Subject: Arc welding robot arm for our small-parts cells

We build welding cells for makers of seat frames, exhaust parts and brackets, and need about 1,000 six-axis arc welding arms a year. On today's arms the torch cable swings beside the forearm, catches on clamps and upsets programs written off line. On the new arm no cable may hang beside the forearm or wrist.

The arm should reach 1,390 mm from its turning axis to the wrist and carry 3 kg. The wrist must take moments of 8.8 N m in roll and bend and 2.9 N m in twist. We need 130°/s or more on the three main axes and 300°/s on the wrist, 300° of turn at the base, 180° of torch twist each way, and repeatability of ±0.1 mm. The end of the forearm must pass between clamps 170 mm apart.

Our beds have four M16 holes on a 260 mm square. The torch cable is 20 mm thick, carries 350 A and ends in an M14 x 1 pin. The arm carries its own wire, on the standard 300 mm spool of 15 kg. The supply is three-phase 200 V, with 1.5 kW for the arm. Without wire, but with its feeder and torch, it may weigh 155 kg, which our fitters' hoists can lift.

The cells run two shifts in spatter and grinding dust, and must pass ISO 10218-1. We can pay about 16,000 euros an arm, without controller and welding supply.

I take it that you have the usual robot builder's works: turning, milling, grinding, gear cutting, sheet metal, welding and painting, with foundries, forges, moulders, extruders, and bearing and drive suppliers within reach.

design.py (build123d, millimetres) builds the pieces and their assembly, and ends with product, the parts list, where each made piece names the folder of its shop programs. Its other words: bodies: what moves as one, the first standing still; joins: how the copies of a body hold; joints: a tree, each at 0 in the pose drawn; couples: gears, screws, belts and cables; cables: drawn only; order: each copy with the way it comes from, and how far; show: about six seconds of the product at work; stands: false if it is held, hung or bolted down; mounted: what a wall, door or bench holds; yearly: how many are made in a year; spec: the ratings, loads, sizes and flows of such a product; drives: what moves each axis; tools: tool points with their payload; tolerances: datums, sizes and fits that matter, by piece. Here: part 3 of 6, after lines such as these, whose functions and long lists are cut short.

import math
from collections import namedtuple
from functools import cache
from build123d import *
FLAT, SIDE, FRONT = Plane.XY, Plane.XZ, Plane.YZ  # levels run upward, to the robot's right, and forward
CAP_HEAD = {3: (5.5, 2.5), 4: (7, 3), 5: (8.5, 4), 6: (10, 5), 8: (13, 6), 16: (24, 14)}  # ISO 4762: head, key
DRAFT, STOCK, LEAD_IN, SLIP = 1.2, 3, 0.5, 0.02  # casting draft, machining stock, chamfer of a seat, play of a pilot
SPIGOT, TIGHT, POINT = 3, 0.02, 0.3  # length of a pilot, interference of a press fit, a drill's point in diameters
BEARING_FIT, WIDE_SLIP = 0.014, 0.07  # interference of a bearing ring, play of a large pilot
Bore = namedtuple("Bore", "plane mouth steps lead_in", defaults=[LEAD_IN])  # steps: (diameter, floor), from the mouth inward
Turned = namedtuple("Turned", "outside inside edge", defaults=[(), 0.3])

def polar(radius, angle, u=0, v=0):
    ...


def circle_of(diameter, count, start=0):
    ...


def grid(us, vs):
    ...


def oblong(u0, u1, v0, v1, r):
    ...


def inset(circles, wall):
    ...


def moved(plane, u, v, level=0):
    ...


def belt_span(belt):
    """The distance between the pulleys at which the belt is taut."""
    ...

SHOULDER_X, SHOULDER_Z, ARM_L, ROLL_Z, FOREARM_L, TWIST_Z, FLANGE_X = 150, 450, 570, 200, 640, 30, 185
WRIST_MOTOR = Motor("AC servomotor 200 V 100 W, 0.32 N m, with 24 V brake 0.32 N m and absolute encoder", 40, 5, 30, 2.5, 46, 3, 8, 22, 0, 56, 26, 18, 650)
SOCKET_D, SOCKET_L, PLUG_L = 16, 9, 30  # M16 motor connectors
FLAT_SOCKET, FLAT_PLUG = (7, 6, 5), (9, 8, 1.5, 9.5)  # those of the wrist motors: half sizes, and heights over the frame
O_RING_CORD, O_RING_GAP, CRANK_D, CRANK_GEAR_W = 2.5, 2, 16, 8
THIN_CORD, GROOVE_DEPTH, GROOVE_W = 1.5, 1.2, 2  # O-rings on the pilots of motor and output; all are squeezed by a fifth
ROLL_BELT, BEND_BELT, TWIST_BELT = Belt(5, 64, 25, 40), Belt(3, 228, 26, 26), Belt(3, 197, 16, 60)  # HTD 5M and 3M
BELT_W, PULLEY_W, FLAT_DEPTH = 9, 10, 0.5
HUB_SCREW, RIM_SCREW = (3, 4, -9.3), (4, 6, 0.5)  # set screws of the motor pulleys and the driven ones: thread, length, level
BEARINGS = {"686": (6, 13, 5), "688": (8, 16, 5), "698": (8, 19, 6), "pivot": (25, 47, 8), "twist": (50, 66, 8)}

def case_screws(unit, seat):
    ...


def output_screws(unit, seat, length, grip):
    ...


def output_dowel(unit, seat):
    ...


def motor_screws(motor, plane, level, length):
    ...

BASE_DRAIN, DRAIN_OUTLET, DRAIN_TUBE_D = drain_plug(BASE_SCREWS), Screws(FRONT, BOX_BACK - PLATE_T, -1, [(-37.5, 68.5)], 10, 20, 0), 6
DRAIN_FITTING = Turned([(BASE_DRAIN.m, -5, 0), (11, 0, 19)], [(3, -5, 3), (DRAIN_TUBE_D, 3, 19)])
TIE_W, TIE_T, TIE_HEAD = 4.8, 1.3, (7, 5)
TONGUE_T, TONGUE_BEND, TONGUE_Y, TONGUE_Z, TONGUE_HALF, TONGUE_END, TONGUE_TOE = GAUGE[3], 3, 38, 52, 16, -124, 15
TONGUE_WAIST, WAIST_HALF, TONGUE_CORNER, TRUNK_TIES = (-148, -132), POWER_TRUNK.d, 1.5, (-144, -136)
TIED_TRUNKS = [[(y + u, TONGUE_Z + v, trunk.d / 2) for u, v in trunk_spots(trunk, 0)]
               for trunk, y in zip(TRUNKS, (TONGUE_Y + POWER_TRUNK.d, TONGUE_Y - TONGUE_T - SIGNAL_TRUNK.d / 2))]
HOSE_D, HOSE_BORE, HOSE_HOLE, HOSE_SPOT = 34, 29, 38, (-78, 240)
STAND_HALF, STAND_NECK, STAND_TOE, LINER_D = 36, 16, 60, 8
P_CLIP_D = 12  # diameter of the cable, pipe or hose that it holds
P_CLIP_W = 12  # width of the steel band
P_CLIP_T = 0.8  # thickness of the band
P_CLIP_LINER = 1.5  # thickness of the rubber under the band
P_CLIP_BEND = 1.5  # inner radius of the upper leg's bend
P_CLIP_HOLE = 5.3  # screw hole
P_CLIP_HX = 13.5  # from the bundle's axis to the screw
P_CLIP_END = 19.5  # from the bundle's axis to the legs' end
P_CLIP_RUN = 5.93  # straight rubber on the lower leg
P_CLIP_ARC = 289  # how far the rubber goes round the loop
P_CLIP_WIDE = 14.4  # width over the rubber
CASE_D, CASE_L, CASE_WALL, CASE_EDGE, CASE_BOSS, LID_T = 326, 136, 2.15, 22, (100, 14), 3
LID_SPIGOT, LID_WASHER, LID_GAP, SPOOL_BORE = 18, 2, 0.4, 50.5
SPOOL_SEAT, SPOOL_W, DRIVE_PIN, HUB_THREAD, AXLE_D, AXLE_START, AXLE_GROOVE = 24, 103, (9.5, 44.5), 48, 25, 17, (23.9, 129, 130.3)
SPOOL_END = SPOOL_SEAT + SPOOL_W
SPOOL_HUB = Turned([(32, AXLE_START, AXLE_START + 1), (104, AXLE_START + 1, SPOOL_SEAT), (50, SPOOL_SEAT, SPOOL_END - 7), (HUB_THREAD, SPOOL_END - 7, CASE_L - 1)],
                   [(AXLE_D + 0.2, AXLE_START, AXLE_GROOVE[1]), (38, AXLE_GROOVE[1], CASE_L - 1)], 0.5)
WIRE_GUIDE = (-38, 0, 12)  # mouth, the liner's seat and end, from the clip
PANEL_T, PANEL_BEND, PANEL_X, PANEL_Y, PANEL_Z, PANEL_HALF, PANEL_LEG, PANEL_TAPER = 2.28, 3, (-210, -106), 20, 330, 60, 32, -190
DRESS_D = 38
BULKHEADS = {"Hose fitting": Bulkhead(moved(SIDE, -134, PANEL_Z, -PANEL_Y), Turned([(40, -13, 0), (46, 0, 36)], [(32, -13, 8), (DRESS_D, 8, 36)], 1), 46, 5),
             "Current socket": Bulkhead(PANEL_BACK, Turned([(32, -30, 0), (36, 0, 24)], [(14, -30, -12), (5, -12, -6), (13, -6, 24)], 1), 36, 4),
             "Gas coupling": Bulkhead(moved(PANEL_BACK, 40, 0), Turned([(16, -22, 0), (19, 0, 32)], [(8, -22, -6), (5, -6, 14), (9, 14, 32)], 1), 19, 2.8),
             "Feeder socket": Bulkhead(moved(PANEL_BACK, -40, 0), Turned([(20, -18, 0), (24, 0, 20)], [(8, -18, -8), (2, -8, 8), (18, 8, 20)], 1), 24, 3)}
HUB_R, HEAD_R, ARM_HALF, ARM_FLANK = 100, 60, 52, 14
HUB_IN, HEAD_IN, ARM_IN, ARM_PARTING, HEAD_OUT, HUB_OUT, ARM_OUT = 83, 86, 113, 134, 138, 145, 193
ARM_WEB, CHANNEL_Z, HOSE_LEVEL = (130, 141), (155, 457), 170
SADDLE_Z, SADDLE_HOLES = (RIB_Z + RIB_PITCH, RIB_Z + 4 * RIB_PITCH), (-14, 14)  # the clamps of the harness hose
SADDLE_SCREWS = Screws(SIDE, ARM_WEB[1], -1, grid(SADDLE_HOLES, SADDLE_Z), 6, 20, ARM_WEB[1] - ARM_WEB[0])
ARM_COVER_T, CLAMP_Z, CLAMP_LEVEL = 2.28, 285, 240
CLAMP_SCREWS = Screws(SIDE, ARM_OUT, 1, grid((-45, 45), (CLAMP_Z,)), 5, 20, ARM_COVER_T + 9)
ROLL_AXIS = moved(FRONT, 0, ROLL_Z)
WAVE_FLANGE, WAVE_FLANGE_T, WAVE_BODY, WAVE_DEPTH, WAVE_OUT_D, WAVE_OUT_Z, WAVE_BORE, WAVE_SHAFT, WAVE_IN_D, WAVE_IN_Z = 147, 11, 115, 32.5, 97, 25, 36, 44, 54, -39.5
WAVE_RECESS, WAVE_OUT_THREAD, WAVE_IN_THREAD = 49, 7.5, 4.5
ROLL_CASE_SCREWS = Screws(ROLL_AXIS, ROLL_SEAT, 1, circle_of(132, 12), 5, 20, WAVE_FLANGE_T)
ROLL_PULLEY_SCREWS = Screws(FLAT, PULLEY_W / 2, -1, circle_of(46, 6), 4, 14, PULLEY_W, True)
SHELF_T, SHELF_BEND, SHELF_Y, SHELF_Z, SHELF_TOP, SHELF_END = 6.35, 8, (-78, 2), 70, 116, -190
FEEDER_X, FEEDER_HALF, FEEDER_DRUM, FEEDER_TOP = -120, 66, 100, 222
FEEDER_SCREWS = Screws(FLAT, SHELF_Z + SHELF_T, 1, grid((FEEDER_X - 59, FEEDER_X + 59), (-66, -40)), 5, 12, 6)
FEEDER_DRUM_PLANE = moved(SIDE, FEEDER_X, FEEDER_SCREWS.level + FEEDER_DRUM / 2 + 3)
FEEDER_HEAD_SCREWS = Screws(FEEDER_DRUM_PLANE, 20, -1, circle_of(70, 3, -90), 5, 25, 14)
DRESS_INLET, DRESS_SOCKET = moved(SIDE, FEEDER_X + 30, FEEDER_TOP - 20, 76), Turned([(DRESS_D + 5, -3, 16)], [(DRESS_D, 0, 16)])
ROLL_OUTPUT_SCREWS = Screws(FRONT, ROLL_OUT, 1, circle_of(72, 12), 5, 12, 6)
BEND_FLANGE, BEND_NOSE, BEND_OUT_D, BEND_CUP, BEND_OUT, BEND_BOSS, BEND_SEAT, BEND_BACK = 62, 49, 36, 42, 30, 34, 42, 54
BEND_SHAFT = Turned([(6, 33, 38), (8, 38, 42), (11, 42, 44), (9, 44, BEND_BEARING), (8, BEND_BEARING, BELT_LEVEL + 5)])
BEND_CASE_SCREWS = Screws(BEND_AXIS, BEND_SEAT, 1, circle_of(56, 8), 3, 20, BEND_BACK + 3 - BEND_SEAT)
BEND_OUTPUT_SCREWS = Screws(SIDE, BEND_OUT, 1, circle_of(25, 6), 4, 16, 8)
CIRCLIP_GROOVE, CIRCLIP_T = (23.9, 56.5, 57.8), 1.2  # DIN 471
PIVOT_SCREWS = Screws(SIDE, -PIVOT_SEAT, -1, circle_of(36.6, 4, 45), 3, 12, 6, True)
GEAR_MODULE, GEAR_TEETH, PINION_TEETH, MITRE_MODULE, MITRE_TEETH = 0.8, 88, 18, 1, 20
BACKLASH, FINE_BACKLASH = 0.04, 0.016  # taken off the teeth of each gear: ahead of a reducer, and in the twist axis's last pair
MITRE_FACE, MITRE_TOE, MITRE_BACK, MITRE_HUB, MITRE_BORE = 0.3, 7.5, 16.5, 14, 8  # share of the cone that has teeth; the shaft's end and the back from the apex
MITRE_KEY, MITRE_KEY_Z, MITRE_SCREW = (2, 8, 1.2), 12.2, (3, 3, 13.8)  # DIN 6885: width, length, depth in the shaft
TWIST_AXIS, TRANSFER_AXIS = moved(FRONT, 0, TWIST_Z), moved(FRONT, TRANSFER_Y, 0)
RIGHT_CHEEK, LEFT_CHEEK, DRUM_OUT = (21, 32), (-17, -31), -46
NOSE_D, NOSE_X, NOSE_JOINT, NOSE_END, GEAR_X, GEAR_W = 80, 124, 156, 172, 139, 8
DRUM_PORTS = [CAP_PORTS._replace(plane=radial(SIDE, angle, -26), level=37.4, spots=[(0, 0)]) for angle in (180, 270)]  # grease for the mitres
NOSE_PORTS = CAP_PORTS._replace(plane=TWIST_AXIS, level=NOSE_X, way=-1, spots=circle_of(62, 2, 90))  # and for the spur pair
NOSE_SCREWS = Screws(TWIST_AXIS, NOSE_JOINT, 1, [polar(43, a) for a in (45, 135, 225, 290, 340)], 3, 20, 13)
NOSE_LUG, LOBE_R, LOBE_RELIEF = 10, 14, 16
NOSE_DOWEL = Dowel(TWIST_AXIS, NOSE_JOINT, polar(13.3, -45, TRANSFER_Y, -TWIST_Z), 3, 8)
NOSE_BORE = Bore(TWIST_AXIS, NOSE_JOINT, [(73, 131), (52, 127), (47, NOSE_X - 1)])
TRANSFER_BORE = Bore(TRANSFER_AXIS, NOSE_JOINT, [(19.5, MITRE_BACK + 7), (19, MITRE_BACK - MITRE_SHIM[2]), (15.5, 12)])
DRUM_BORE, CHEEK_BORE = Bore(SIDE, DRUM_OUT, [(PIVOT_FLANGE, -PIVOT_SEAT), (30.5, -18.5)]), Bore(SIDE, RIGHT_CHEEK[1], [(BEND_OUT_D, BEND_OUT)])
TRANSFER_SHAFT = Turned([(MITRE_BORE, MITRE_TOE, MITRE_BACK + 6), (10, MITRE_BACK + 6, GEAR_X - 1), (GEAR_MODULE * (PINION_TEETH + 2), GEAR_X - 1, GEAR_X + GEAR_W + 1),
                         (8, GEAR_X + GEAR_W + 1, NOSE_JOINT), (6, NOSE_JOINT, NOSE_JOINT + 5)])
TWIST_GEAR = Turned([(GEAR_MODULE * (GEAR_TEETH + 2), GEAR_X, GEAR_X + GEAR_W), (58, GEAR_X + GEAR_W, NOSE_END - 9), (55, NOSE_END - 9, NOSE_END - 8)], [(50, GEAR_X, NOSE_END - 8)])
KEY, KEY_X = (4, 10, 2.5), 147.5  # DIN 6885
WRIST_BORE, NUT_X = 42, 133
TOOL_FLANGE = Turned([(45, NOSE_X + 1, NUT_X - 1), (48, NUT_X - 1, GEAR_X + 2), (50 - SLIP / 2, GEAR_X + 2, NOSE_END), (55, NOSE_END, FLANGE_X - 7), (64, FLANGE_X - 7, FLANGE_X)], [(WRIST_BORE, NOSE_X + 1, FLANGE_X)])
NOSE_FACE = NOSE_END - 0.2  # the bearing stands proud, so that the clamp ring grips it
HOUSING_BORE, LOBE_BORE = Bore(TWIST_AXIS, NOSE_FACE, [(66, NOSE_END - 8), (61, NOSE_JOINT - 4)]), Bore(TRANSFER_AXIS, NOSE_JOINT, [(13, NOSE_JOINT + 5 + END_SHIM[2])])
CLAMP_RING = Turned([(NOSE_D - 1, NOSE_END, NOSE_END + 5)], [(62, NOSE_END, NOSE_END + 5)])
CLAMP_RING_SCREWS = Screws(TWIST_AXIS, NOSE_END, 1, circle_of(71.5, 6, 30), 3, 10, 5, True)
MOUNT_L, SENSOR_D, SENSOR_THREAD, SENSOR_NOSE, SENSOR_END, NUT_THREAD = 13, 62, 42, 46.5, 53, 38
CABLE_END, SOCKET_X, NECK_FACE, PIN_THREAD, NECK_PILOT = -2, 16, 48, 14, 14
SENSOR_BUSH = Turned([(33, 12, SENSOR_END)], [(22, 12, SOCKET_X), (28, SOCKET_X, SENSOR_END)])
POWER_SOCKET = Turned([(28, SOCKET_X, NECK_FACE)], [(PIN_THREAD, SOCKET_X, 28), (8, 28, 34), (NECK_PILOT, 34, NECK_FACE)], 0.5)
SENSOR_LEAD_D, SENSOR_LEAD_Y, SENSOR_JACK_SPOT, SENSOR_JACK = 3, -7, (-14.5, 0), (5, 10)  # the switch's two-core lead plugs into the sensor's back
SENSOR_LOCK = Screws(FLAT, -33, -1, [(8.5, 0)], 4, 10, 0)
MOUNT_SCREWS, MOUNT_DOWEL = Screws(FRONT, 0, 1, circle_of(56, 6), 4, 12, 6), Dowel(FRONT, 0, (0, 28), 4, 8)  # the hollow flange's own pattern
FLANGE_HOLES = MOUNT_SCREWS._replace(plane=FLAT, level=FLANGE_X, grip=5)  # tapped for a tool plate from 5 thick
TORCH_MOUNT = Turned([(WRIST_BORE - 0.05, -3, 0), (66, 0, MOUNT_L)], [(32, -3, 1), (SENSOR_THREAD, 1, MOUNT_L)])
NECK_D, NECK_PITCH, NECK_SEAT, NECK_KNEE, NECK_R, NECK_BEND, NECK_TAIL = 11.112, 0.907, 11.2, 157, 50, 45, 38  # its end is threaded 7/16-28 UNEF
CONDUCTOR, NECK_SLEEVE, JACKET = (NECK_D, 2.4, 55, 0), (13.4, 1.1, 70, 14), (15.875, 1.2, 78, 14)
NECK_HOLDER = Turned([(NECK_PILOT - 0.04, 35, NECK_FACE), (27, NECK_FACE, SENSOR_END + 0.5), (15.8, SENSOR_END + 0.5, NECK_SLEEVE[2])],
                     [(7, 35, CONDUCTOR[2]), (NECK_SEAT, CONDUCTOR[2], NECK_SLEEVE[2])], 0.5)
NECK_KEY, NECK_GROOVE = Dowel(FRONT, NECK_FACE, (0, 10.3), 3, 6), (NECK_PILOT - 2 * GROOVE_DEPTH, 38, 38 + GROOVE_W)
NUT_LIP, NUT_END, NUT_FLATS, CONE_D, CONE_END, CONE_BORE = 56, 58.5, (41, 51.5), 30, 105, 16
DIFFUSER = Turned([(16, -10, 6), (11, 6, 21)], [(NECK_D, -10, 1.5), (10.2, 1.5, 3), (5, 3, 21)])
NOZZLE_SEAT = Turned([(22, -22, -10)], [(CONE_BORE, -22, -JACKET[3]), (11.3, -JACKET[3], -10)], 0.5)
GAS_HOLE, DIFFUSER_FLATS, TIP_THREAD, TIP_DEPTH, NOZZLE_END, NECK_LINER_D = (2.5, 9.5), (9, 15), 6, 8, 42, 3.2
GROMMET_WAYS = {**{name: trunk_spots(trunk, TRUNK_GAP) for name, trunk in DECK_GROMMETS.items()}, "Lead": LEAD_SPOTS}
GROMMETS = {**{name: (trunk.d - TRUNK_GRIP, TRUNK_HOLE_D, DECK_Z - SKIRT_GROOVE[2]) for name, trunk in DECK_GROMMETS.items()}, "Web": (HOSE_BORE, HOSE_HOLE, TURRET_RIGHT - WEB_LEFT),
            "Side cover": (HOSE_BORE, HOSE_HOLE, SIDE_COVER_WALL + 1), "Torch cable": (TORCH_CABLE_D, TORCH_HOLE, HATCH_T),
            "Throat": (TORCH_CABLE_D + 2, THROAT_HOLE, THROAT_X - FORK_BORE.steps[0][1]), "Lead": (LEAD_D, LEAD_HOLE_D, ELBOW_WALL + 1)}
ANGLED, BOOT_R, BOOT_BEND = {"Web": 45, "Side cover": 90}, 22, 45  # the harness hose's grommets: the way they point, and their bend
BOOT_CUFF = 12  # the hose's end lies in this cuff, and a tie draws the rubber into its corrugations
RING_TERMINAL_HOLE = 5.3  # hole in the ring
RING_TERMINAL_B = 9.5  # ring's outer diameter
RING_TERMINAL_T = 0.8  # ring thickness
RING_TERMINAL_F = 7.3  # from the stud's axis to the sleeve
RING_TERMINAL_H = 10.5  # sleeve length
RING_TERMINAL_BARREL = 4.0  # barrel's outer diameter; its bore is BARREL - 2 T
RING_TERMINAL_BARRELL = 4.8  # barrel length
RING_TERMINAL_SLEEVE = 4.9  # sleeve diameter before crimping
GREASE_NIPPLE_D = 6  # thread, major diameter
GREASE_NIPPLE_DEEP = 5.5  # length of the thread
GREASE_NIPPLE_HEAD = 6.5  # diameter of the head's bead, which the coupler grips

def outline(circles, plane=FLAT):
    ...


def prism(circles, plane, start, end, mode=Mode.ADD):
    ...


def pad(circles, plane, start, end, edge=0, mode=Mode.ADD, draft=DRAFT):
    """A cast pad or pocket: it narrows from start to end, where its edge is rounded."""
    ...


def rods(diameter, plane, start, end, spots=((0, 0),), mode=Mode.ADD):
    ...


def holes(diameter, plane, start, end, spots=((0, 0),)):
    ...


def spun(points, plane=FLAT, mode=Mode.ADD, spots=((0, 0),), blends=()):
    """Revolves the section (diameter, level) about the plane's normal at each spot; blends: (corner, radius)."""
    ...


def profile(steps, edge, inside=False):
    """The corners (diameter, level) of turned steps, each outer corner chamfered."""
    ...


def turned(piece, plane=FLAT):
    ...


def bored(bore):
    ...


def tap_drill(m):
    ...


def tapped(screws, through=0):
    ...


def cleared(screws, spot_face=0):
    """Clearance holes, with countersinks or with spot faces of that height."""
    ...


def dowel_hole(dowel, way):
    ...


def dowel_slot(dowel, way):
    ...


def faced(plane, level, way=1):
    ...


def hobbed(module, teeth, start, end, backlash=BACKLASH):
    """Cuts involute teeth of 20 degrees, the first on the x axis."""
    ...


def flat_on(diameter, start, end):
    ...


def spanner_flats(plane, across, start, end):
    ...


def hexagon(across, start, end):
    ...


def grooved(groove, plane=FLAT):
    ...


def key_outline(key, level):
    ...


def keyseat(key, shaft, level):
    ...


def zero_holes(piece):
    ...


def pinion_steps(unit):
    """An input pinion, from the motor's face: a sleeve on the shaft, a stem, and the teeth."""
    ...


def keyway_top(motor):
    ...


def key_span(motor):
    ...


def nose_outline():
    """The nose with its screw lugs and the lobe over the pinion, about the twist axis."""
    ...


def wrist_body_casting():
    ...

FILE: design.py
def make_wrist_body():
    with BuildPart() as body:
        add(wrist_body_casting())
        faced(FRONT, NOSE_JOINT)
        for bore in (NOSE_BORE, DRUM_BORE, CHEEK_BORE, TRANSFER_BORE):
            bored(bore)
        tapped(NOSE_SCREWS)
        tapped(PIVOT_SCREWS)
        dowel_hole(NOSE_DOWEL, -1)
        tapped(BEND_OUTPUT_SCREWS, BEND_OUT - RIGHT_CHEEK[0])
        tapped(NOSE_PORTS, NOSE_BORE.steps[0][1] - NOSE_X)
        for port in DRUM_PORTS:
            tapped(port)
            holes(tap_drill(port.m), port.plane, 0, port.level)
        zero_holes("Wrist body")
    return body.part


def make_transfer_shaft():
    with BuildPart() as shaft:
        turned(TRANSFER_SHAFT)
        hobbed(GEAR_MODULE, PINION_TEETH, *TRANSFER_SHAFT.outside[2][1:], FINE_BACKLASH)  # a spur pair, since this shaft is parallel to the flange
        keyseat(MITRE_KEY, MITRE_BORE, MITRE_KEY_Z)
    return shaft.part


def gear_keyway_top():
    return TWIST_GEAR.inside[0][0] / 2 + KEY[0] - KEY[2] + 0.1


def make_twist_gear():
    with BuildPart() as gear:
        turned(TWIST_GEAR)
        hobbed(GEAR_MODULE, GEAR_TEETH, GEAR_X, GEAR_X + GEAR_W, FINE_BACKLASH)
        prism(oblong(0, gear_keyway_top(), -KEY[0] / 2, KEY[0] / 2, 0), FLAT, *TWIST_GEAR.inside[0][1:], Mode.SUBTRACT)
    return gear.part


def make_tool_flange():
    with BuildPart() as flange:
        turned(TOOL_FLANGE)
        keyseat(KEY, TWIST_GEAR.inside[0][0], KEY_X)
        tapped(FLANGE_HOLES)
        dowel_hole(MOUNT_DOWEL._replace(plane=FLAT, level=FLANGE_X), -1)
    return flange.part


def make_nose_housing():
    pilot = NOSE_BORE.steps[0][0] - SLIP
    with BuildPart() as housing:
        prism(nose_outline(), TWIST_AXIS, NOSE_JOINT, NOSE_FACE)
        spun([(0, NOSE_JOINT), (pilot, NOSE_JOINT), (pilot, NOSE_JOINT - SPIGOT + LEAD_IN), (pilot - 2 * LEAD_IN, NOSE_JOINT - SPIGOT), (0, NOSE_JOINT - SPIGOT)], TWIST_AXIS)
        bored(HOUSING_BORE)
        holes(LOBE_RELIEF, TRANSFER_AXIS, NOSE_JOINT - SPIGOT, NOSE_JOINT)
        bored(LOBE_BORE)
        cleared(NOSE_SCREWS, 4)
        tapped(CLAMP_RING_SCREWS)
        dowel_slot(NOSE_DOWEL, 1)
        zero_holes("Nose housing")
    return housing.part


def make_clamp_ring():
    with BuildPart() as ring:
        turned(CLAMP_RING)
        cleared(CLAMP_RING_SCREWS._replace(plane=FLAT))
    return ring.part


# ======== Torch

def make_torch_mount():
    with BuildPart() as mount:
        turned(TORCH_MOUNT, FRONT)
        cleared(MOUNT_SCREWS, MOUNT_L)
        dowel_slot(MOUNT_DOWEL, 1)
        tapped(SENSOR_LOCK, MOUNT_L)
    return mount.part


def make_neck_holder():
    with BuildPart() as holder:
        turned(NECK_HOLDER, FRONT)
        grooved(NECK_GROOVE, FRONT)
        dowel_slot(NECK_KEY, 1)
    return holder.part


def neck_cone_profiles():
    start = NECK_HOLDER.outside[1][2]
    return profile([(35.5, start, NUT_LIP), (CONE_D, NUT_LIP, CONE_END - 16)], 0.5)[:-1] + [(20, CONE_END)], profile([(CONE_BORE, start, CONE_END)], 0.5, True)


def union_nut_profiles():
    start = SENSOR_NOSE + 0.5
    return profile([(46, start, NUT_LIP - 1)], 0.5)[:-1] + [(40, NUT_END)], profile([(NUT_THREAD, start, NUT_LIP), (CONE_D + 1, NUT_LIP, NUT_END)], 0.3, True)


def make_neck_cone():
    outside, inside = neck_cone_profiles()
    with BuildPart() as cone:
        spun(outside + inside[::-1], FRONT)
    return cone.part


def make_union_nut():
    outside, inside = union_nut_profiles()
    with BuildPart() as nut:
        spun(outside + inside[::-1], FRONT)
        spanner_flats(FRONT, *NUT_FLATS, NUT_END)
    return nut.part


def neck_end():
    x, z = polar(NECK_TAIL, -NECK_BEND, *polar(NECK_R, 90 - NECK_BEND, NECK_KNEE, -NECK_R))
    u, w = polar(1, -NECK_BEND)
    return Plane((x, 0, z), (0, 1, 0), (u, 0, w))


def neck_layer(d, wall, start, short):
    end = neck_end().offset(-short).origin
    with BuildPart() as tube:
        with BuildLine(SIDE):
            run = Line((start, 0), (NECK_KNEE, 0))
            bend = JernArc(run @ 1, (1, 0), NECK_R, -NECK_BEND)
            Line(bend @ 1, (end.X, end.Z))
        with BuildSketch(FRONT.offset(start)):
            Circle(d / 2)
            Circle(d / 2 - wall, mode=Mode.SUBTRACT)
        sweep()
    return tube.part


def make_torch_neck():
    return neck_layer(*CONDUCTOR)


def make_neck_jacket():
    return neck_layer(*JACKET)


def make_nozzle_seat():
    with BuildPart() as seat:
        turned(NOZZLE_SEAT)
    return seat.part


def make_gas_diffuser():
    end = DIFFUSER.outside[-1][2]
    with BuildPart() as diffuser:
        turned(DIFFUSER)
        holes(TIP_THREAD, FLAT, end - TIP_DEPTH, end)
        holes(GAS_HOLE[0], FRONT, -8, 8, [(0, GAS_HOLE[1])])
        spanner_flats(FLAT, *DIFFUSER_FLATS, end)
    return diffuser.part


# ======== Bought parts

@cache
def make_screw(m, length, sunk=False):
    (head, key), tip = CAP_HEAD[m], min(0.12 * m, 0.6)
    top = [(m, -0.62 * m), (2.24 * m, 0), (0, 0)] if sunk else [(m, 0), (head, 0), (head, 0.9 * m), (head - 0.18 * m, m), (0, m)]
    with BuildPart() as screw:
        spun([(0, -length), (m - 2 * tip, -length), (m, tip - length), *top])
        with BuildSketch(FLAT.offset(top[-1][1])):
            RegularPolygon((key - 0.5 * sunk) / 2, 6, major_radius=False)
        extrude(amount=-0.55 * m, mode=Mode.SUBTRACT)
    return screw.part


@cache
def make_ring(bore, outside, length, edge=0.2):
    """Washers, spacers, sleeves, pins and bearing rings."""
    with BuildPart() as ring:
        turned(Turned([(outside, 0, length)], [(bore, 0, length)] if bore else (), edge))
    return ring.part


def make_turned(piece):
    with BuildPart() as part:
        turned(piece)
    return part.part


def boot_cuff(name):
    """The shoulder in an angled grommet on which the hose ends."""
    along, across = polar(1, BOOT_BEND)
    return Plane((BOOT_R * (1 - along), 0, GROMMETS[name][2] + 2 + BOOT_R * across), (0, 1, 0), (across, 0, along))


def make_grommet(name):
    bore, hole, panel = GROMMETS[name]
    with BuildPart() as grommet:
        turned(Turned([(hole + 1.6, -2, 0), (hole, 0, panel), (hole + 4, panel, panel + 2)], (), 0.6))
        holes(bore, FLAT, -2, panel + 2, GROMMET_WAYS.get(name, [(0, 0)]))
        if name in ANGLED:
            with BuildSketch(FLAT.offset(panel + 2)):
                Circle(hole / 2 + 1)
                Circle(bore / 2, mode=Mode.SUBTRACT)
            revolve(axis=Axis((BOOT_R, 0, panel + 2), (0, 1, 0)), revolution_arc=BOOT_BEND)
            spun([(HOSE_D, 0), (hole + 2, 0), (hole + 2, BOOT_CUFF), (HOSE_D, BOOT_CUFF)], boot_cuff(name))
    return grommet.part


def make_tie(bundle):
    """A cable tie drawn tight round an outline, with its head beside the first circle."""
    (u, v, r), (side, height) = bundle[0], TIE_HEAD
    with BuildPart() as tie:
        prism(inset(bundle, -TIE_T), FLAT, -TIE_W / 2, TIE_W / 2)
        prism(oblong(u + r - 1, u + r + height, v - side / 2, v + side / 2, 1), FLAT, -side / 2, side / 2)
        prism(bundle, FLAT, -side / 2, side / 2, Mode.SUBTRACT)
    return tie.part


def make_trunk_tie():
    (power, signal), (top, bottom) = TIED_TRUNKS, [(TONGUE_Y - TONGUE_T, TONGUE_Z + way * WAIST_HALF, 0) for way in (1, -1)]
    return make_tie([*sorted(power)[-2:], top, *signal[::-1], bottom])  # round the outer power cables, the waist and the signal cables


def make_bearing_ring(size, inner):
    bore, outside, width = BEARINGS[size]
    race = bore + 0.32 * (outside - bore)
    return make_ring(bore, race, width) if inner else make_ring(race + 0.3, outside, width)


def make_thin_ring(size, inner):
    bore, outside, width = BEARINGS[size]
    wall, race = (bore, (bore + outside) / 2 - 1) if inner else (outside, (bore + outside) / 2 - 0.9)
    edge = math.copysign(0.6, race - wall)
    with BuildPart() as ring:
        spun([(wall + edge, width), (wall, width - 0.3), (wall, 0.3), (wall + edge, 0), (race, 0), (race, width / 2 - 2), (race + 4, width / 2), (race, width / 2 + 2), (race, width)])
    return ring.part


def make_lip_seal(shaft, outside, width):
    with BuildPart() as seal:
        spun([(outside, 0), (outside + 0.2, 0.6), (outside + 0.2, width), (outside - 2, width), (outside - 2, 1.2), (shaft + 3, 1.2), (shaft + 2, width - 0.5), (shaft, width - 0.5), (shaft, width - 1.5), (shaft + 1.5, 0)])
    return seal.part


def o_rings(unit):
    """Bore and cord of the three rings that close a reducer's grease room."""
    return {"O-ring": (unit.body - 2 * O_RING_CORD, O_RING_CORD), "motor O-ring": (unit.motor.pilot, THIN_CORD), "output O-ring": (unit.out_d - 2 * THIN_CORD, THIN_CORD)}


def make_o_ring(bore, cord=THIN_CORD):
    with BuildPart() as ring:
        Torus((bore + cord) / 2, cord / 2)
    return ring.part


def make_circlip():
    r = CIRCLIP_GROOVE[0] / 2
    lugs = [polar(r + 2.3, a) for a in (-17, 17)]
    with BuildPart() as clip:
        rods(2 * r + 4.8, FLAT, 0, CIRCLIP_T, [(-0.6, 0)])
        rods(4.4, FLAT, 0, CIRCLIP_T, lugs)
        holes(2 * r, FLAT, 0, CIRCLIP_T)
        holes(2, FLAT, 0, CIRCLIP_T, lugs)
        prism(oblong(0, 2 * r, -2.1, 2.1, 0), FLAT, 0, CIRCLIP_T, Mode.SUBTRACT)
    return clip.part


def make_ring_terminal_terminal():
    with BuildPart() as terminal:
        with BuildSketch():
            Circle(RING_TERMINAL_B / 2)
            with Locations((RING_TERMINAL_F / 2 - 0.1, 0)):
                Rectangle(RING_TERMINAL_F - 0.2, 0.85 * RING_TERMINAL_BARREL)  # the neck, which runs into the barrel
            Circle(RING_TERMINAL_HOLE / 2, mode=Mode.SUBTRACT)
        extrude(amount=RING_TERMINAL_T)
        with BuildSketch(Plane.YZ.offset(RING_TERMINAL_F - 0.8)):
            with Locations((0, RING_TERMINAL_BARREL / 2)):
                Circle(RING_TERMINAL_BARREL / 2)
                Circle(RING_TERMINAL_BARREL / 2 - RING_TERMINAL_T, mode=Mode.SUBTRACT)
        extrude(amount=RING_TERMINAL_BARRELL)
    return terminal.part


def make_ring_terminal_sleeve():
    with BuildPart() as sleeve:
        with BuildSketch(Plane.YZ.offset(RING_TERMINAL_F)):
            with Locations((0, RING_TERMINAL_BARREL / 2)):
                Circle(RING_TERMINAL_SLEEVE / 2)
                Circle(RING_TERMINAL_BARREL / 2 + 0.03, mode=Mode.SUBTRACT)
        extrude(amount=RING_TERMINAL_H)
        fillet(sleeve.edges().filter_by(GeomType.CIRCLE).group_by(Axis.X)[-1].sort_by(SortBy.RADIUS)[-1], 0.2)
    return sleeve.part


def make_grease_nipple(flats, body, angle, root, foot):
    up, out = polar(1, angle)
    with BuildPart() as nipple:
        Cylinder(GREASE_NIPPLE_D / 2, GREASE_NIPPLE_DEEP, align=(Align.CENTER, Align.CENTER, Align.MAX))
        chamfer(nipple.edges().group_by(Axis.Z)[0], 0.6)
        with BuildSketch():
            RegularPolygon(flats / 2, 6, major_radius=False, rotation=30)  # a flat faces +x
        extrude(amount=body)
        with BuildSketch(Plane(origin=(0, 0, root), x_dir=(up, 0, -out), z_dir=(0, -1, 0))):  # half the head
            bead = GREASE_NIPPLE_HEAD / 2
            Polygon((0, 0), (3, 0), *[(r, foot + z) for r, z in [(3, 0), (2.45, 1.4), (2.45, 2.8), (bead, 3.8), (bead, 4.9), (1.6, 7.5), (0, 7.5)]], align=None)
        revolve(axis=Axis((0, 0, root), (out, 0, up)))
        with Locations(Plane(origin=(0, 0, root), x_dir=(up, 0, -out), z_dir=(out, 0, up)).offset(foot + 7.5)):
            Cylinder(1, 1, mode=Mode.SUBTRACT)
            with Locations((0, 0, -0.9)):
                Sphere(0.9)  # the ball that closes it
        holes(2.5, FLAT, -GREASE_NIPPLE_DEEP, root)
    return nipple.part


def make_drain_fitting():
    with BuildPart() as fitting:
        turned(DRAIN_FITTING)
        hexagon(12, 3, 11)
        holes(DRAIN_TUBE_D, FLAT, 3, 11)
    return fitting.part


def make_drain_outlet():
    with BuildPart() as outlet:
        turned(Turned([(8.4, -DRAIN_OUTLET.length, -6), (DRAIN_OUTLET.m, -6, 0), (11, 0, 9)]))
        hexagon(12, 0, 4)
        holes(DRAIN_TUBE_D, FLAT, -DRAIN_OUTLET.length, -6)
    return outlet.part


def make_bulkhead(name):
    fitting = BULKHEADS[name]
    with BuildPart() as body:
        hexagon(fitting.flats + 0.1, 0, 6)
        holes(fitting.body.outside[0][0], FLAT, 0, 6)
        turned(fitting.body)
    return body.part


def make_lock_nut(name):
    fitting = BULKHEADS[name]
    with BuildPart() as nut:
        hexagon(fitting.flats, -PANEL_T - fitting.nut, -PANEL_T)
        holes(fitting.body.outside[0][0], FLAT, -PANEL_T - fitting.nut, -PANEL_T)
    return nut.part


def make_p_clip_band():
    r, b = P_CLIP_D / 2 + P_CLIP_LINER + P_CLIP_T / 2, P_CLIP_BEND + P_CLIP_T / 2  # to the middle of the band: the loop, the upper leg's bend
    zl, zu = r + P_CLIP_T / 2, 1.5 * P_CLIP_T + 0.2
    fall = math.asin((zl - zu - b) / (r + b))
    xb = (r + b) * math.cos(fall)
    deg = math.degrees(fall)
    with BuildPart() as band:
        with BuildLine(Plane.XZ) as path:
            Line((P_CLIP_END, P_CLIP_T / 2), (0, P_CLIP_T / 2))
            CenterArc((0, zl), r, -90, -270 - deg)
            CenterArc((xb, zu + b), b, 180 - deg, 90 + deg)
            Line((xb, zu), (P_CLIP_END, zu))
        with BuildSketch(Plane(origin=(P_CLIP_END, 0, P_CLIP_T / 2), x_dir=(0, 1, 0), z_dir=(-1, 0, 0))):
            Rectangle(P_CLIP_W, P_CLIP_T)
        sweep(path=path.line)
        with Locations((P_CLIP_HX, 0)):
            Cylinder(P_CLIP_HOLE / 2, 10, mode=Mode.SUBTRACT)
        fillet(band.edges().filter_by(Axis.Z).group_by(Axis.X)[-1], 0.4 * P_CLIP_W)  # the legs' rounded ends
    return band.part


def make_p_clip_liner():
    r = P_CLIP_D / 2 + P_CLIP_LINER  # the band's inside
    zl = r + P_CLIP_T
    with BuildPart() as liner:
        with BuildSketch(Plane.YZ) as channel:  # a channel that grips the band's edges
            with Locations((0, (P_CLIP_T + P_CLIP_LINER - 0.8) / 2)):
                Rectangle(P_CLIP_WIDE, P_CLIP_T + P_CLIP_LINER + 0.8)
            with Locations((0, P_CLIP_T / 2)):
                Rectangle(P_CLIP_W + 0.1, P_CLIP_T + 0.1, mode=Mode.SUBTRACT)
            with Locations((0, -0.5)):
                Rectangle(P_CLIP_W - 4, 1.2, mode=Mode.SUBTRACT)
        extrude(amount=P_CLIP_RUN)
        revolve(channel.sketch, axis=Axis((0, 0, zl), (0, 1, 0)), revolution_arc=P_CLIP_ARC)
        split(bisect_by=Plane.XY)  # the screw presses the lips flat on the face below
    return liner.part


def make_buffer(size):
    with BuildPart() as buffer:
        spun([(0, -size.stud), (size.m, -size.stud), (size.m, 0), (size.d, 0), (size.d, size.height), (0, size.height)], blends=[(4, 2)])
    return buffer.part


def motor_section(motor, plane):
    """The square frame, with its corners cut away for the screws and fins on the large sizes."""
    corner = motor.circle / math.sqrt(8) - CAP_HEAD[motor.m][0] / 2 - 1
    with BuildSketch(plane) as section:
        Rectangle(motor.side, motor.side)
        with GridLocations(2 * corner + motor.side, 2 * corner + motor.side, 2, 2):
            RectangleRounded(motor.side, motor.side, motor.m * 0.8, mode=Mode.SUBTRACT)
        if motor.key:
            with PolarLocations(motor.side / 2, 3, -90, 270):
                with GridLocations(1, 8, 1, int(corner / 4) - 1):
                    Rectangle(7, 4, mode=Mode.SUBTRACT)
    return section.sketch


def socket_levels(motor):
    """Where the power and the encoder socket sit along a motor."""
    return (-22, -motor.stator - motor.brake + 8) if motor is WRIST_MOTOR else (14 - motor.stator, -motor.stator - motor.brake - motor.encoder / 2)


def barbs():
    """The section of the two barbs that a flat plug latches over."""
    u, _, height = FLAT_SOCKET
    return [(u, height), (-u, height), (-u - 0.4, height - 2), (u + 0.4, height - 2)]


def motor_socket(motor, level, root):
    if motor is WRIST_MOTOR:
        u, v, height = FLAT_SOCKET
        prism(oblong(-u, u, level - v, level + v, 1), FRONT, -root, -motor.side / 2 - height)
        prism([(-motor.side / 2 - z, y, 0) for y, z in barbs()], FLAT, level - 2, level + 2)
    else:
        rods(SOCKET_D + 3, FRONT, -root, -motor.side / 2 - 2, [(0, level)])
        rods(SOCKET_D, FRONT, -root, -motor.side / 2 - 2 - SOCKET_L, [(0, level)])


def seal_level(motor):
    return motor.pilot_h - motor.seal[1]  # the oil seal lies flush in the nose, its lip toward the reducer's grease


def make_motor_stator(motor):
    half = motor.side / 2
    with BuildPart() as stator:
        prism(oblong(-half, half, -half, half, 0.09 * motor.side), FLAT, -motor.plate, 0)
        extrude(motor_section(motor, FLAT.offset(-motor.stator)), motor.stator - motor.plate)
        turned(Turned([(motor.pilot - SLIP, -1, motor.pilot_h)]))
        motor_socket(motor, socket_levels(motor)[0], half - 1)
        cleared(motor_screws(motor, FLAT, 0, 0))
        holes(half + 1, FLAT, motor.plate - motor.stator, -motor.plate)
        holes(motor.shaft + 0.1, FLAT, -motor.stator, motor.pilot_h)
        if motor.seal:
            bored(Bore(FLAT, motor.pilot_h, [(motor.seal[0], seal_level(motor))]))
    return stator.part


def make_motor_rotor(motor):
    tail = -motor.stator - motor.brake
    with BuildPart() as rotor:
        turned(Turned([(motor.shaft - SLIP, tail - motor.encoder / 2, motor.shaft_l)]))
        rods(motor.side / 2, FLAT, motor.plate - motor.stator + 0.2, -motor.plate - 0.2)  # magnets
        rods(motor.side * 0.55, FLAT, -motor.stator - 7, -motor.stator - 3)  # brake disc
        rods(motor.side * 0.4, FLAT, tail - 6, tail - 4)  # code disc
        if motor.key:
            prism([(0, end + way * motor.key / 2, motor.key / 2 - 0.01) for end, way in zip(key_span(motor), (1, -1))], FRONT, 0, keyway_top(motor) - 0.3)
            holes(motor.key, FLAT, motor.shaft_l - 16, motor.shaft_l)
        else:
            flat_on(motor.shaft, motor.pilot_h + 1, motor.shaft_l)
    return rotor.part


def make_motor_brake(motor):
    with BuildPart() as brake:
        extrude(motor_section(motor, FLAT.offset(-motor.stator - motor.brake)), motor.brake)
        if motor is WRIST_MOTOR:
            motor_socket(motor, socket_levels(motor)[1], motor.side / 2 - 1)
        holes(motor.side * 0.55 + 2, FLAT, -motor.stator - 7.3, -motor.stator)
        holes(motor.shaft + 1, FLAT, -motor.stator - motor.brake, -motor.stator)
    return brake.part


def make_motor_encoder(motor):
    tail = -motor.stator - motor.brake
    with BuildPart() as encoder:
        pad([(0, 0, motor.side * 0.38)], FLAT, tail, tail - motor.encoder, 1)
        if motor is not WRIST_MOTOR:
            motor_socket(motor, socket_levels(motor)[1], motor.side * 0.3)
        holes(motor.side * 0.5, FLAT, tail - motor.encoder + 4, tail)
    return encoder.part


def make_motor_plug():
    with BuildPart() as plug:
        turned(Turned([(SOCKET_D + 5, 0, 12), (SOCKET_D + 2, 12, PLUG_L - 6), (12, PLUG_L - 6, PLUG_L)], (), 0.8))
        holes(SOCKET_D, FLAT, 0, SOCKET_L + 1)
    return plug.part


def make_flat_plug():
    (u, v, height), (half_u, half_v, rim, top) = FLAT_SOCKET, FLAT_PLUG
    with BuildPart() as plug:
        prism(oblong(-half_u, half_u, -half_v, half_v, 2), FLAT, rim, top)
        prism(oblong(-u, u, -v, v, 1), FLAT, rim, height, Mode.SUBTRACT)
        prism([(*corner, 0) for corner in barbs()], SIDE, -2, 2, Mode.SUBTRACT)
    return plug.part


def crank_radius(unit):
    return unit.module * (unit.sun + unit.planet) / 2


def crank_gear_level(unit):
    return pinion_steps(unit).outside[-1][1] + 1 - unit.wall


def crank_bearing(unit):
    """The roller bearings on a crank's eccentrics, and the waist where the cycloid discs and their pin ring take over."""
    d = round(0.55 * unit.module * unit.planet)
    return d, 2 * crank_radius(unit) + d + 2

def make_reducer_case(unit):
    with BuildPart() as case:
        turned(Turned([(unit.body - WIDE_SLIP, -unit.back, 0), (unit.flange, 0, unit.flange_t), (unit.body, unit.flange_t, unit.front)],
                      [(unit.out_d + 0.1, -unit.back, 0), (crank_bearing(unit)[1] + 0.1, 0, unit.flange_t), (unit.out_d + 0.1, unit.flange_t, unit.front)], 0.5))
        cleared(case_screws(unit, FLAT))
    return case.part


def make_reducer_output(unit):
    cranks = circle_of(2 * crank_radius(unit), 3)
    with BuildPart() as carrier:
        turned(Turned([(unit.out_d - WIDE_SLIP, 1 - unit.back, -0.05), (crank_bearing(unit)[1], -0.05, unit.flange_t + 0.05), (unit.out_d - WIDE_SLIP, unit.flange_t + 0.05, unit.out_z)],
                      [(unit.motor.shaft + 14, 1 - unit.back, unit.out_z)], 0.5))
        floor, lip = unit.out_d - 2 * GROOVE_DEPTH, unit.out_z - 1
        spun([(floor, lip - GROOVE_W), (unit.out_d, lip - GROOVE_W), (unit.out_d, lip), (floor, lip)], mode=Mode.SUBTRACT)
        holes(unit.module * (unit.planet + 2) + 2, FLAT, crank_gear_level(unit) - 0.1, unit.out_z, cranks)
        holes(CRANK_D + 0.1, FLAT, -unit.back, unit.out_z, cranks)
        holes(crank_bearing(unit)[0] + 0.1, FLAT, 0.9, unit.flange_t - 0.9, cranks)
        holes(unit.out_m, FLAT, unit.out_z - 18, unit.out_z, output_screws(unit, FLAT, 0, 0).spots)
        dowel_hole(output_dowel(unit, FLAT), -1)
    return carrier.part


def make_crank_gear(unit):
    with BuildPart() as crank:
        rods(unit.module * (unit.planet + 2), FLAT, crank_gear_level(unit), crank_gear_level(unit) + CRANK_GEAR_W)
        hobbed(unit.module, unit.planet, crank_gear_level(unit), crank_gear_level(unit) + CRANK_GEAR_W)
        turned(Turned([(CRANK_D, 2 - unit.back, 1), (crank_bearing(unit)[0], 1, unit.flange_t - 1), (CRANK_D, unit.flange_t - 1, crank_gear_level(unit) + CRANK_GEAR_W + 2)]))
    return crank.part


def make_roll_reducer_housing():
    with BuildPart() as housing:
        turned(Turned([(WAVE_BODY - WIDE_SLIP, -WAVE_DEPTH, 0), (WAVE_FLANGE, 0, WAVE_FLANGE_T), (WAVE_BODY, WAVE_FLANGE_T, WAVE_OUT_Z - 1)],
                      [(WAVE_SHAFT + 0.1, -WAVE_DEPTH, 2), (WAVE_OUT_D + 0.1, 2, WAVE_OUT_Z - 1)], 0.5))
        cleared(ROLL_CASE_SCREWS._replace(plane=FLAT, level=0))
    return housing.part


def make_roll_reducer_output():
    with BuildPart() as output:
        turned(Turned([(WAVE_OUT_D - WIDE_SLIP, 2.1, WAVE_OUT_Z)], [(WAVE_SHAFT + 0.9, 2.1, WAVE_OUT_Z)], 0.5))
        holes(WAVE_RECESS, FLAT, WAVE_OUT_Z - 1, WAVE_OUT_Z)
        holes(ROLL_OUTPUT_SCREWS.m, FLAT, WAVE_OUT_Z - WAVE_OUT_THREAD, WAVE_OUT_Z, ROLL_OUTPUT_SCREWS.spots)
    return output.part


def make_roll_reducer_input():
    with BuildPart() as shaft:
        turned(Turned([(WAVE_IN_D - SLIP, WAVE_IN_Z, -WAVE_DEPTH - 0.2), (WAVE_SHAFT, -WAVE_DEPTH - 0.2, WAVE_OUT_Z + 1)], [(WAVE_BORE, WAVE_IN_Z, WAVE_OUT_Z + 1)]))
        holes(ROLL_PULLEY_SCREWS.m, FLAT, WAVE_IN_Z, WAVE_IN_Z + WAVE_IN_THREAD, ROLL_PULLEY_SCREWS.spots)
    return shaft.part


def make_bend_circular_spline():
    with BuildPart() as case:
        turned(Turned([(BEND_NOSE, BEND_BOSS - 0.5, BEND_SEAT), (BEND_FLANGE - SLIP, BEND_SEAT, BEND_BACK)], [(BEND_OUT_D + 0.1, BEND_BOSS - 0.5, 36.9), (BEND_CUP + 0.1, 36.9, BEND_BACK)]))
        cleared(BEND_CASE_SCREWS._replace(plane=FLAT))
    return case.part


def make_bend_flexspline():
    floor = BEND_OUT + BEND_OUTPUT_SCREWS.grip
    with BuildPart() as cup:
        turned(Turned([(BEND_OUT_D - SLIP, BEND_OUT, floor - 1), (BEND_CUP, floor - 1, BEND_BACK - 1)], [(11, BEND_OUT, floor - 5), (13 - BEARING_FIT, floor - 5, floor), (BEND_CUP - 1.4, floor, BEND_BACK - 1)], 0.2))
        cleared(BEND_OUTPUT_SCREWS._replace(plane=FLAT))
    return cup.part


def make_bend_wave_generator():
    d, start, end = BEND_SHAFT.outside[3]
    with BuildPart() as cam:
        turned(Turned([(BEND_CUP - 1.6, start, end - 0.5), (10.5, end - 0.5, end)]))
        with BuildPart(mode=Mode.SUBTRACT):
            rods(d + SLIP, FLAT, start, end)
            flat_on(d + SLIP, start, end)
    return cam.part


def belt_form(pitch):
    """HTD teeth: the land inside the pitch line, the back outside it, a tooth's depth, and its half widths at root and tip."""
    return (0.38, 0.8, 1.15, 0.9, 0.45) if pitch == 3 else (0.57, 1.1, 2.05, 1.5, 0.75)


def belt_slant(belt):
    return math.degrees(math.asin((belt.large - belt.small) * belt.pitch / math.tau / belt_span(belt)))


def make_belt(belt):
    """Round the small pulley at the origin and the large one on +x; a tooth sits amid the wrap of the small one."""
    land, back, depth, root, tip = belt_form(belt.pitch)
    r1, r2, span, slant = belt.small * belt.pitch / math.tau, belt.large * belt.pitch / math.tau, belt_span(belt), belt_slant(belt)
    wrap, run, loop = r1 * math.radians(90 - slant), span * math.cos(math.radians(slant)), belt.teeth * belt.pitch

    def point(along, inward):
        along %= loop
        s, side = min(along, loop - along), 1 if along < loop / 2 else -1
        if s < wrap:
            x, y = polar(r1 - inward, 180 - math.degrees(s / r1))
        elif s < wrap + run:
            x, y = polar(s - wrap, slant, *polar(r1 - inward, 90 + slant))
        else:
            x, y = polar(r2 - inward, math.degrees((loop / 2 - s) / r2), span)
        return x, -side * y

    with BuildPart() as band:
        with BuildSketch():
            add(outline([(0, 0, r1 + back), (span, 0, r2 + back)]))
            Polygon(*[point(k * belt.pitch + u, land + h) for k in range(belt.teeth) for u, h in ((-root, -0.05), (-tip, depth), (tip, depth), (root, -0.05))], align=None, mode=Mode.SUBTRACT)
        extrude(amount=BELT_W / 2, both=True)
    return band.part


def pulley_teeth(pitch, teeth, groove=0):
    """The toothed rim about z = 0, with a groove at that angle."""
    land, _, depth, root, tip = belt_form(pitch)
    radius = teeth * pitch / math.tau - land
    with BuildSketch(FLAT.offset(-PULLEY_W / 2)) as rim:
        Circle(radius)
        with PolarLocations(radius, teeth, groove):
            Polygon((0.1, root + 0.2), (-depth - 0.15, tip + 0.15), (-depth - 0.15, -tip - 0.15), (0.1, -root - 0.2), align=None, mode=Mode.SUBTRACT)
    return rim.sketch


def set_screw_holes(screw, radius):
    m, _, level = screw
    for plane in (FRONT, SIDE):
        holes(m, plane, 0, radius, [(0, level)])


def make_motor_pulley(belt, bore):
    flange = belt.small * belt.pitch / math.pi + 4
    with BuildPart() as pulley:
        extrude(pulley_teeth(belt.pitch, belt.small), PULLEY_W)
        for way in (-1, 1):
            rods(flange, FLAT, way * PULLEY_W / 2, way * (PULLEY_W / 2 + 1))
        rods(bore + 9, FLAT, -12.5, -PULLEY_W / 2)
        holes(bore, FLAT, -13, PULLEY_W)
        set_screw_holes(HUB_SCREW, flange)
    return pulley.part


def make_driven_pulley(belt, groove=0):
    with BuildPart() as pulley:
        extrude(pulley_teeth(belt.pitch, belt.large, groove + belt.teeth % 2 * 180 / belt.large), PULLEY_W)
        if belt is ROLL_BELT:
            turned(Turned([(WAVE_IN_D + 4, PULLEY_W / 2 - 1, PULLEY_W / 2 + 3)], [(WAVE_IN_D, PULLEY_W / 2 - 1, PULLEY_W / 2 + 3)]))
            holes(WAVE_BORE, FLAT, -PULLEY_W, PULLEY_W)
            cleared(ROLL_PULLEY_SCREWS)
        else:
            rods(10.4, FLAT, -PULLEY_W / 2 - 0.5, 0)
            holes(8 + SLIP, FLAT, -PULLEY_W, PULLEY_W)
            set_screw_holes(RIM_SCREW, belt.large)
    return pulley.part


def make_set_screw(m, length):
    with BuildPart() as screw:
        spun([(0, -length), (0.76 * m, -length), (m, 0.12 * m - length), (m, 0), (0, 0)])
        with BuildSketch():
            RegularPolygon(m / 4, 6, major_radius=False)
        extrude(amount=-m / 2, mode=Mode.SUBTRACT)
    return screw.part


def make_mitre_gear():
    """The cone's apex is the origin, the hub lies up the z axis, and a tooth's flank is on +x."""
    r, lean, toe = MITRE_MODULE * MITRE_TEETH / 2, MITRE_MODULE / math.sqrt(2), 1 - MITRE_FACE
    flank = [(-1.4, 0.89), (-0.85, 0.93), (-0.5, 0.9), (0, 0.78), (0.5, 0.6), (1, 0.36)]  # height over the pitch cone and half thickness, in modules
    heel = [Vector(r + h * lean, way * t * MITRE_MODULE, r - h * lean) for way in (1, -1) for h, t in flank[::way]]
    with BuildPart() as tooth:
        loft([Face(Wire.make_polygon([p * scale_by for p in heel])) for scale_by in (1, toe)], ruled=True)
    root = (2 * (r - 1.25 * lean), r + 1.25 * lean)
    with BuildPart() as gear:
        spun([(0, root[1] * toe), (root[0] * toe, root[1] * toe), root, (root[0] - 1, root[1] + 0.6), (MITRE_HUB, root[1] + 0.6), (MITRE_HUB, MITRE_BACK - 0.5), (0, MITRE_BACK - 0.5)])
        rods(10.4, FLAT, MITRE_BACK - 0.5, MITRE_BACK)  # bears on the inner ring alone
        with PolarLocations(0, MITRE_TEETH, 90 / MITRE_TEETH):
            add(tooth.part)
        holes(MITRE_BORE + SLIP / 2, FLAT, 0, MITRE_BACK)
        prism(oblong(0, MITRE_BORE / 2 + 1, -MITRE_KEY[0] / 2, MITRE_KEY[0] / 2, 0), FLAT, 0, MITRE_BACK, Mode.SUBTRACT)
        holes(MITRE_SCREW[0], FRONT, 0, -MITRE_HUB, [(0, MITRE_SCREW[2])])
    return gear.part


def make_key(size, shaft, level):
    width, _, depth = size
    with BuildPart() as key:
        prism(inset(key_outline(size, level), 0.005), FRONT, shaft / 2 - depth, shaft / 2 - depth + width)
    return key.part


def make_ring_nut():
    with BuildPart() as nut:
        turned(Turned([(62, NUT_X, GEAR_X)], [(TOOL_FLANGE.outside[1][0], NUT_X, GEAR_X)]))
        with BuildSketch(FLAT.offset(NUT_X)):
            with PolarLocations(31, 4):
                Rectangle(5, 6)
        extrude(amount=GEAR_X - NUT_X, mode=Mode.SUBTRACT)
    return nut.part


def make_sensor_body():
    with BuildPart() as body:
        turned(Turned([(SENSOR_THREAD, 5, MOUNT_L), (SENSOR_D, MOUNT_L, 20), (SENSOR_D - 10, 20, 36)], (), 0.6), FRONT)
        spun([(0, 36), (SENSOR_D, 36), (SENSOR_D, 39), (51, SENSOR_NOSE), (0, SENSOR_NOSE)], FRONT, blends=[(2, 6)])
        turned(Turned([(NUT_THREAD, SENSOR_NOSE - 1, SENSOR_END)]), FRONT)
        bored(Bore(FRONT, SENSOR_END, [SENSOR_BUSH.outside[0][:2], (24, 5)]))
        holes(SENSOR_LEAD_D, FRONT, *SENSOR_JACK, [SENSOR_JACK_SPOT])
    return body.part


def make_sensor_socket():
    with BuildPart() as socket:
        turned(POWER_SOCKET, FRONT)
        turned(Turned([(NECK_KEY.d, NECK_FACE - 1, NECK_FACE + NECK_KEY.length / 2)]), moved(FRONT, *NECK_KEY.spot))
    return socket.part


def make_sensor_boot():
    with BuildPart() as boot:
        spun([(SENSOR_D - 10, 20), *[(SENSOR_D - 3 + 4 * (k % 2), 20 + 16 * k / 6) for k in range(7)], (SENSOR_D - 10, 36)], FRONT, blends=[(2, 1.5), (4, 1.5), (6, 1.5)])
    return boot.part


def make_gas_nozzle():
    thread, start, _ = DIFFUSER.outside[0]
    with BuildPart() as nozzle:
        spun([(thread, start), (19.5, start), (19.5, NOZZLE_END - 14), (15, NOZZLE_END), (12.5, NOZZLE_END), (thread, NOZZLE_END - 14)])
    return nozzle.part


def make_contact_tip():
    seat = DIFFUSER.outside[-1][2]
    with BuildPart() as tip:
        spun([(1, seat - TIP_THREAD), (TIP_THREAD, seat - TIP_THREAD), (TIP_THREAD, seat), (8, seat), (8, NOZZLE_END - 8), (4, NOZZLE_END + 1), (1, NOZZLE_END + 1)])
    return tip.part


def make_feeder_motor():
    floor = FEEDER_SCREWS.level
    with BuildPart() as motor:
        prism(oblong(FEEDER_X - FEEDER_HALF, FEEDER_X + FEEDER_HALF, *SHELF_Y, 5), FLAT, floor, floor + FEEDER_SCREWS.grip)  # insulating foot
        spun([(0, 20), (FEEDER_DRUM, 20), (FEEDER_DRUM, 68), (60, 72), (56, 78), (0, 78)], FEEDER_DRUM_PLANE, blends=[(2, 6)])
        cleared(FEEDER_SCREWS)
        tapped(FEEDER_HEAD_SCREWS)
    return motor.part


def make_feeder_head():
    floor = FEEDER_SCREWS.level + FEEDER_SCREWS.grip
    with BuildPart() as head:
        prism(oblong(FEEDER_X - 52, FEEDER_X + 52, floor, FEEDER_TOP, 8), SIDE, 6, 20)
        prism(oblong(FEEDER_X - 52, FEEDER_X + 52, floor + FEEDER_DRUM, FEEDER_TOP, 8), SIDE, 20, 76)  # gas valve and terminals
        rods(28, SIDE, 6, -6, grid((FEEDER_X - 18, FEEDER_X + 18), (ROLL_Z - 14.5,)))  # driven rolls
        rods(18, SIDE, 6, -6, grid((FEEDER_X - 18, FEEDER_X + 18), (ROLL_Z + 9.5,)))  # pressure rolls
        turned(Turned([(8, FEEDER_TOP - 1, FEEDER_TOP + 12), (18, FEEDER_TOP + 12, FEEDER_TOP + 40)], (), 1), moved(FLAT, FEEDER_X + 38, -13))  # their knob
        rods(28, ROLL_AXIS, FEEDER_X + 38, FEEDER_X + FEEDER_HALF)
        rods(16, ROLL_AXIS, FEEDER_X - 38, FEEDER_X - FEEDER_HALF)
        turned(DRESS_SOCKET._replace(inside=()), DRESS_INLET)
        holes(DRESS_D, DRESS_INLET, *DRESS_SOCKET.inside[0][1:])
        cleared(FEEDER_HEAD_SCREWS)
    return head.part


def make_wire_spool():
    pin, radius = DRIVE_PIN
    with BuildPart() as spool:
        turned(Turned([(300, SPOOL_SEAT, SPOOL_SEAT + 4), (230, SPOOL_SEAT + 4, SPOOL_END - 4), (300, SPOOL_END - 4, SPOOL_END)], [(SPOOL_BORE, SPOOL_SEAT, SPOOL_END)], 1))
        holes(pin + 1, FLAT, SPOOL_SEAT, SPOOL_SEAT + 15, [(0, radius)])
    return spool.part


def make_spool_hub():
    pin, radius = DRIVE_PIN
    with BuildPart() as hub:
        turned(SPOOL_HUB)
        turned(Turned([(pin, SPOOL_SEAT - 2, SPOOL_SEAT + 12)], (), 1), moved(FLAT, 0, radius))
    return hub.part


def make_spool_nut():
    with BuildPart() as nut:
        turned(Turned([(84, SPOOL_END, CASE_L - 1)], [(HUB_THREAD, SPOOL_END, CASE_L - 1)], 1))
        holes(16, FLAT, SPOOL_END, CASE_L, circle_of(90, 8))  # finger grips
    return nut.part


def make_wire_guide():
    mouth, seat, end = WIRE_GUIDE
    with BuildPart() as guide:
        spun([(P_CLIP_D - 2, mouth), (P_CLIP_D, mouth), (P_CLIP_D, end), (LINER_D, end), (LINER_D, seat), (2.5, seat), (2.5, mouth + 10)], blends=[(6, 50)])
    return guide.part


def make_hose_clamp():
    foot = ARM_OUT + ARM_COVER_T
    with BuildPart() as clamp:
        prism(oblong(-ARM_HALF, ARM_HALF, -CLAMP_SCREWS.level - CLAMP_SCREWS.grip, -foot, 2), FLAT, CLAMP_Z - 17, CLAMP_Z + 17)
        prism(oblong(-26, 26, -CLAMP_LEVEL, -foot - 1, 2), FLAT, CLAMP_Z - 15, CLAMP_Z + 15)
        turned(Turned([(DRESS_D + 22, CLAMP_Z - 17, CLAMP_Z + 17)], (), 3), moved(FLAT, 0, -CLAMP_LEVEL))
        prism(oblong(-9, 9, -CLAMP_LEVEL - DRESS_D, -CLAMP_LEVEL, 3), FLAT, CLAMP_Z - 10, CLAMP_Z + 10)  # latch
        holes(DRESS_D + 2, FLAT, CLAMP_Z - 17, CLAMP_Z + 17, [(0, -CLAMP_LEVEL)])
        cleared(CLAMP_SCREWS)
    return clamp.part


def make_harness_clamp():
    with BuildPart() as clamp:
        prism([(20, -ARM_WEB[1] - 1, 1), (-20, -ARM_WEB[1] - 1, 1), (0, -HOSE_LEVEL, HOSE_D / 2 + 4)], FLAT, -10, 10)
        holes(HOSE_D, FLAT, -10, 10, [(0, -HOSE_LEVEL)])
        holes(SADDLE_SCREWS.m, SIDE, ARM_WEB[1], ARM_WEB[1] + 11, [(u, 0) for u in SADDLE_HOLES])
    return clamp.part
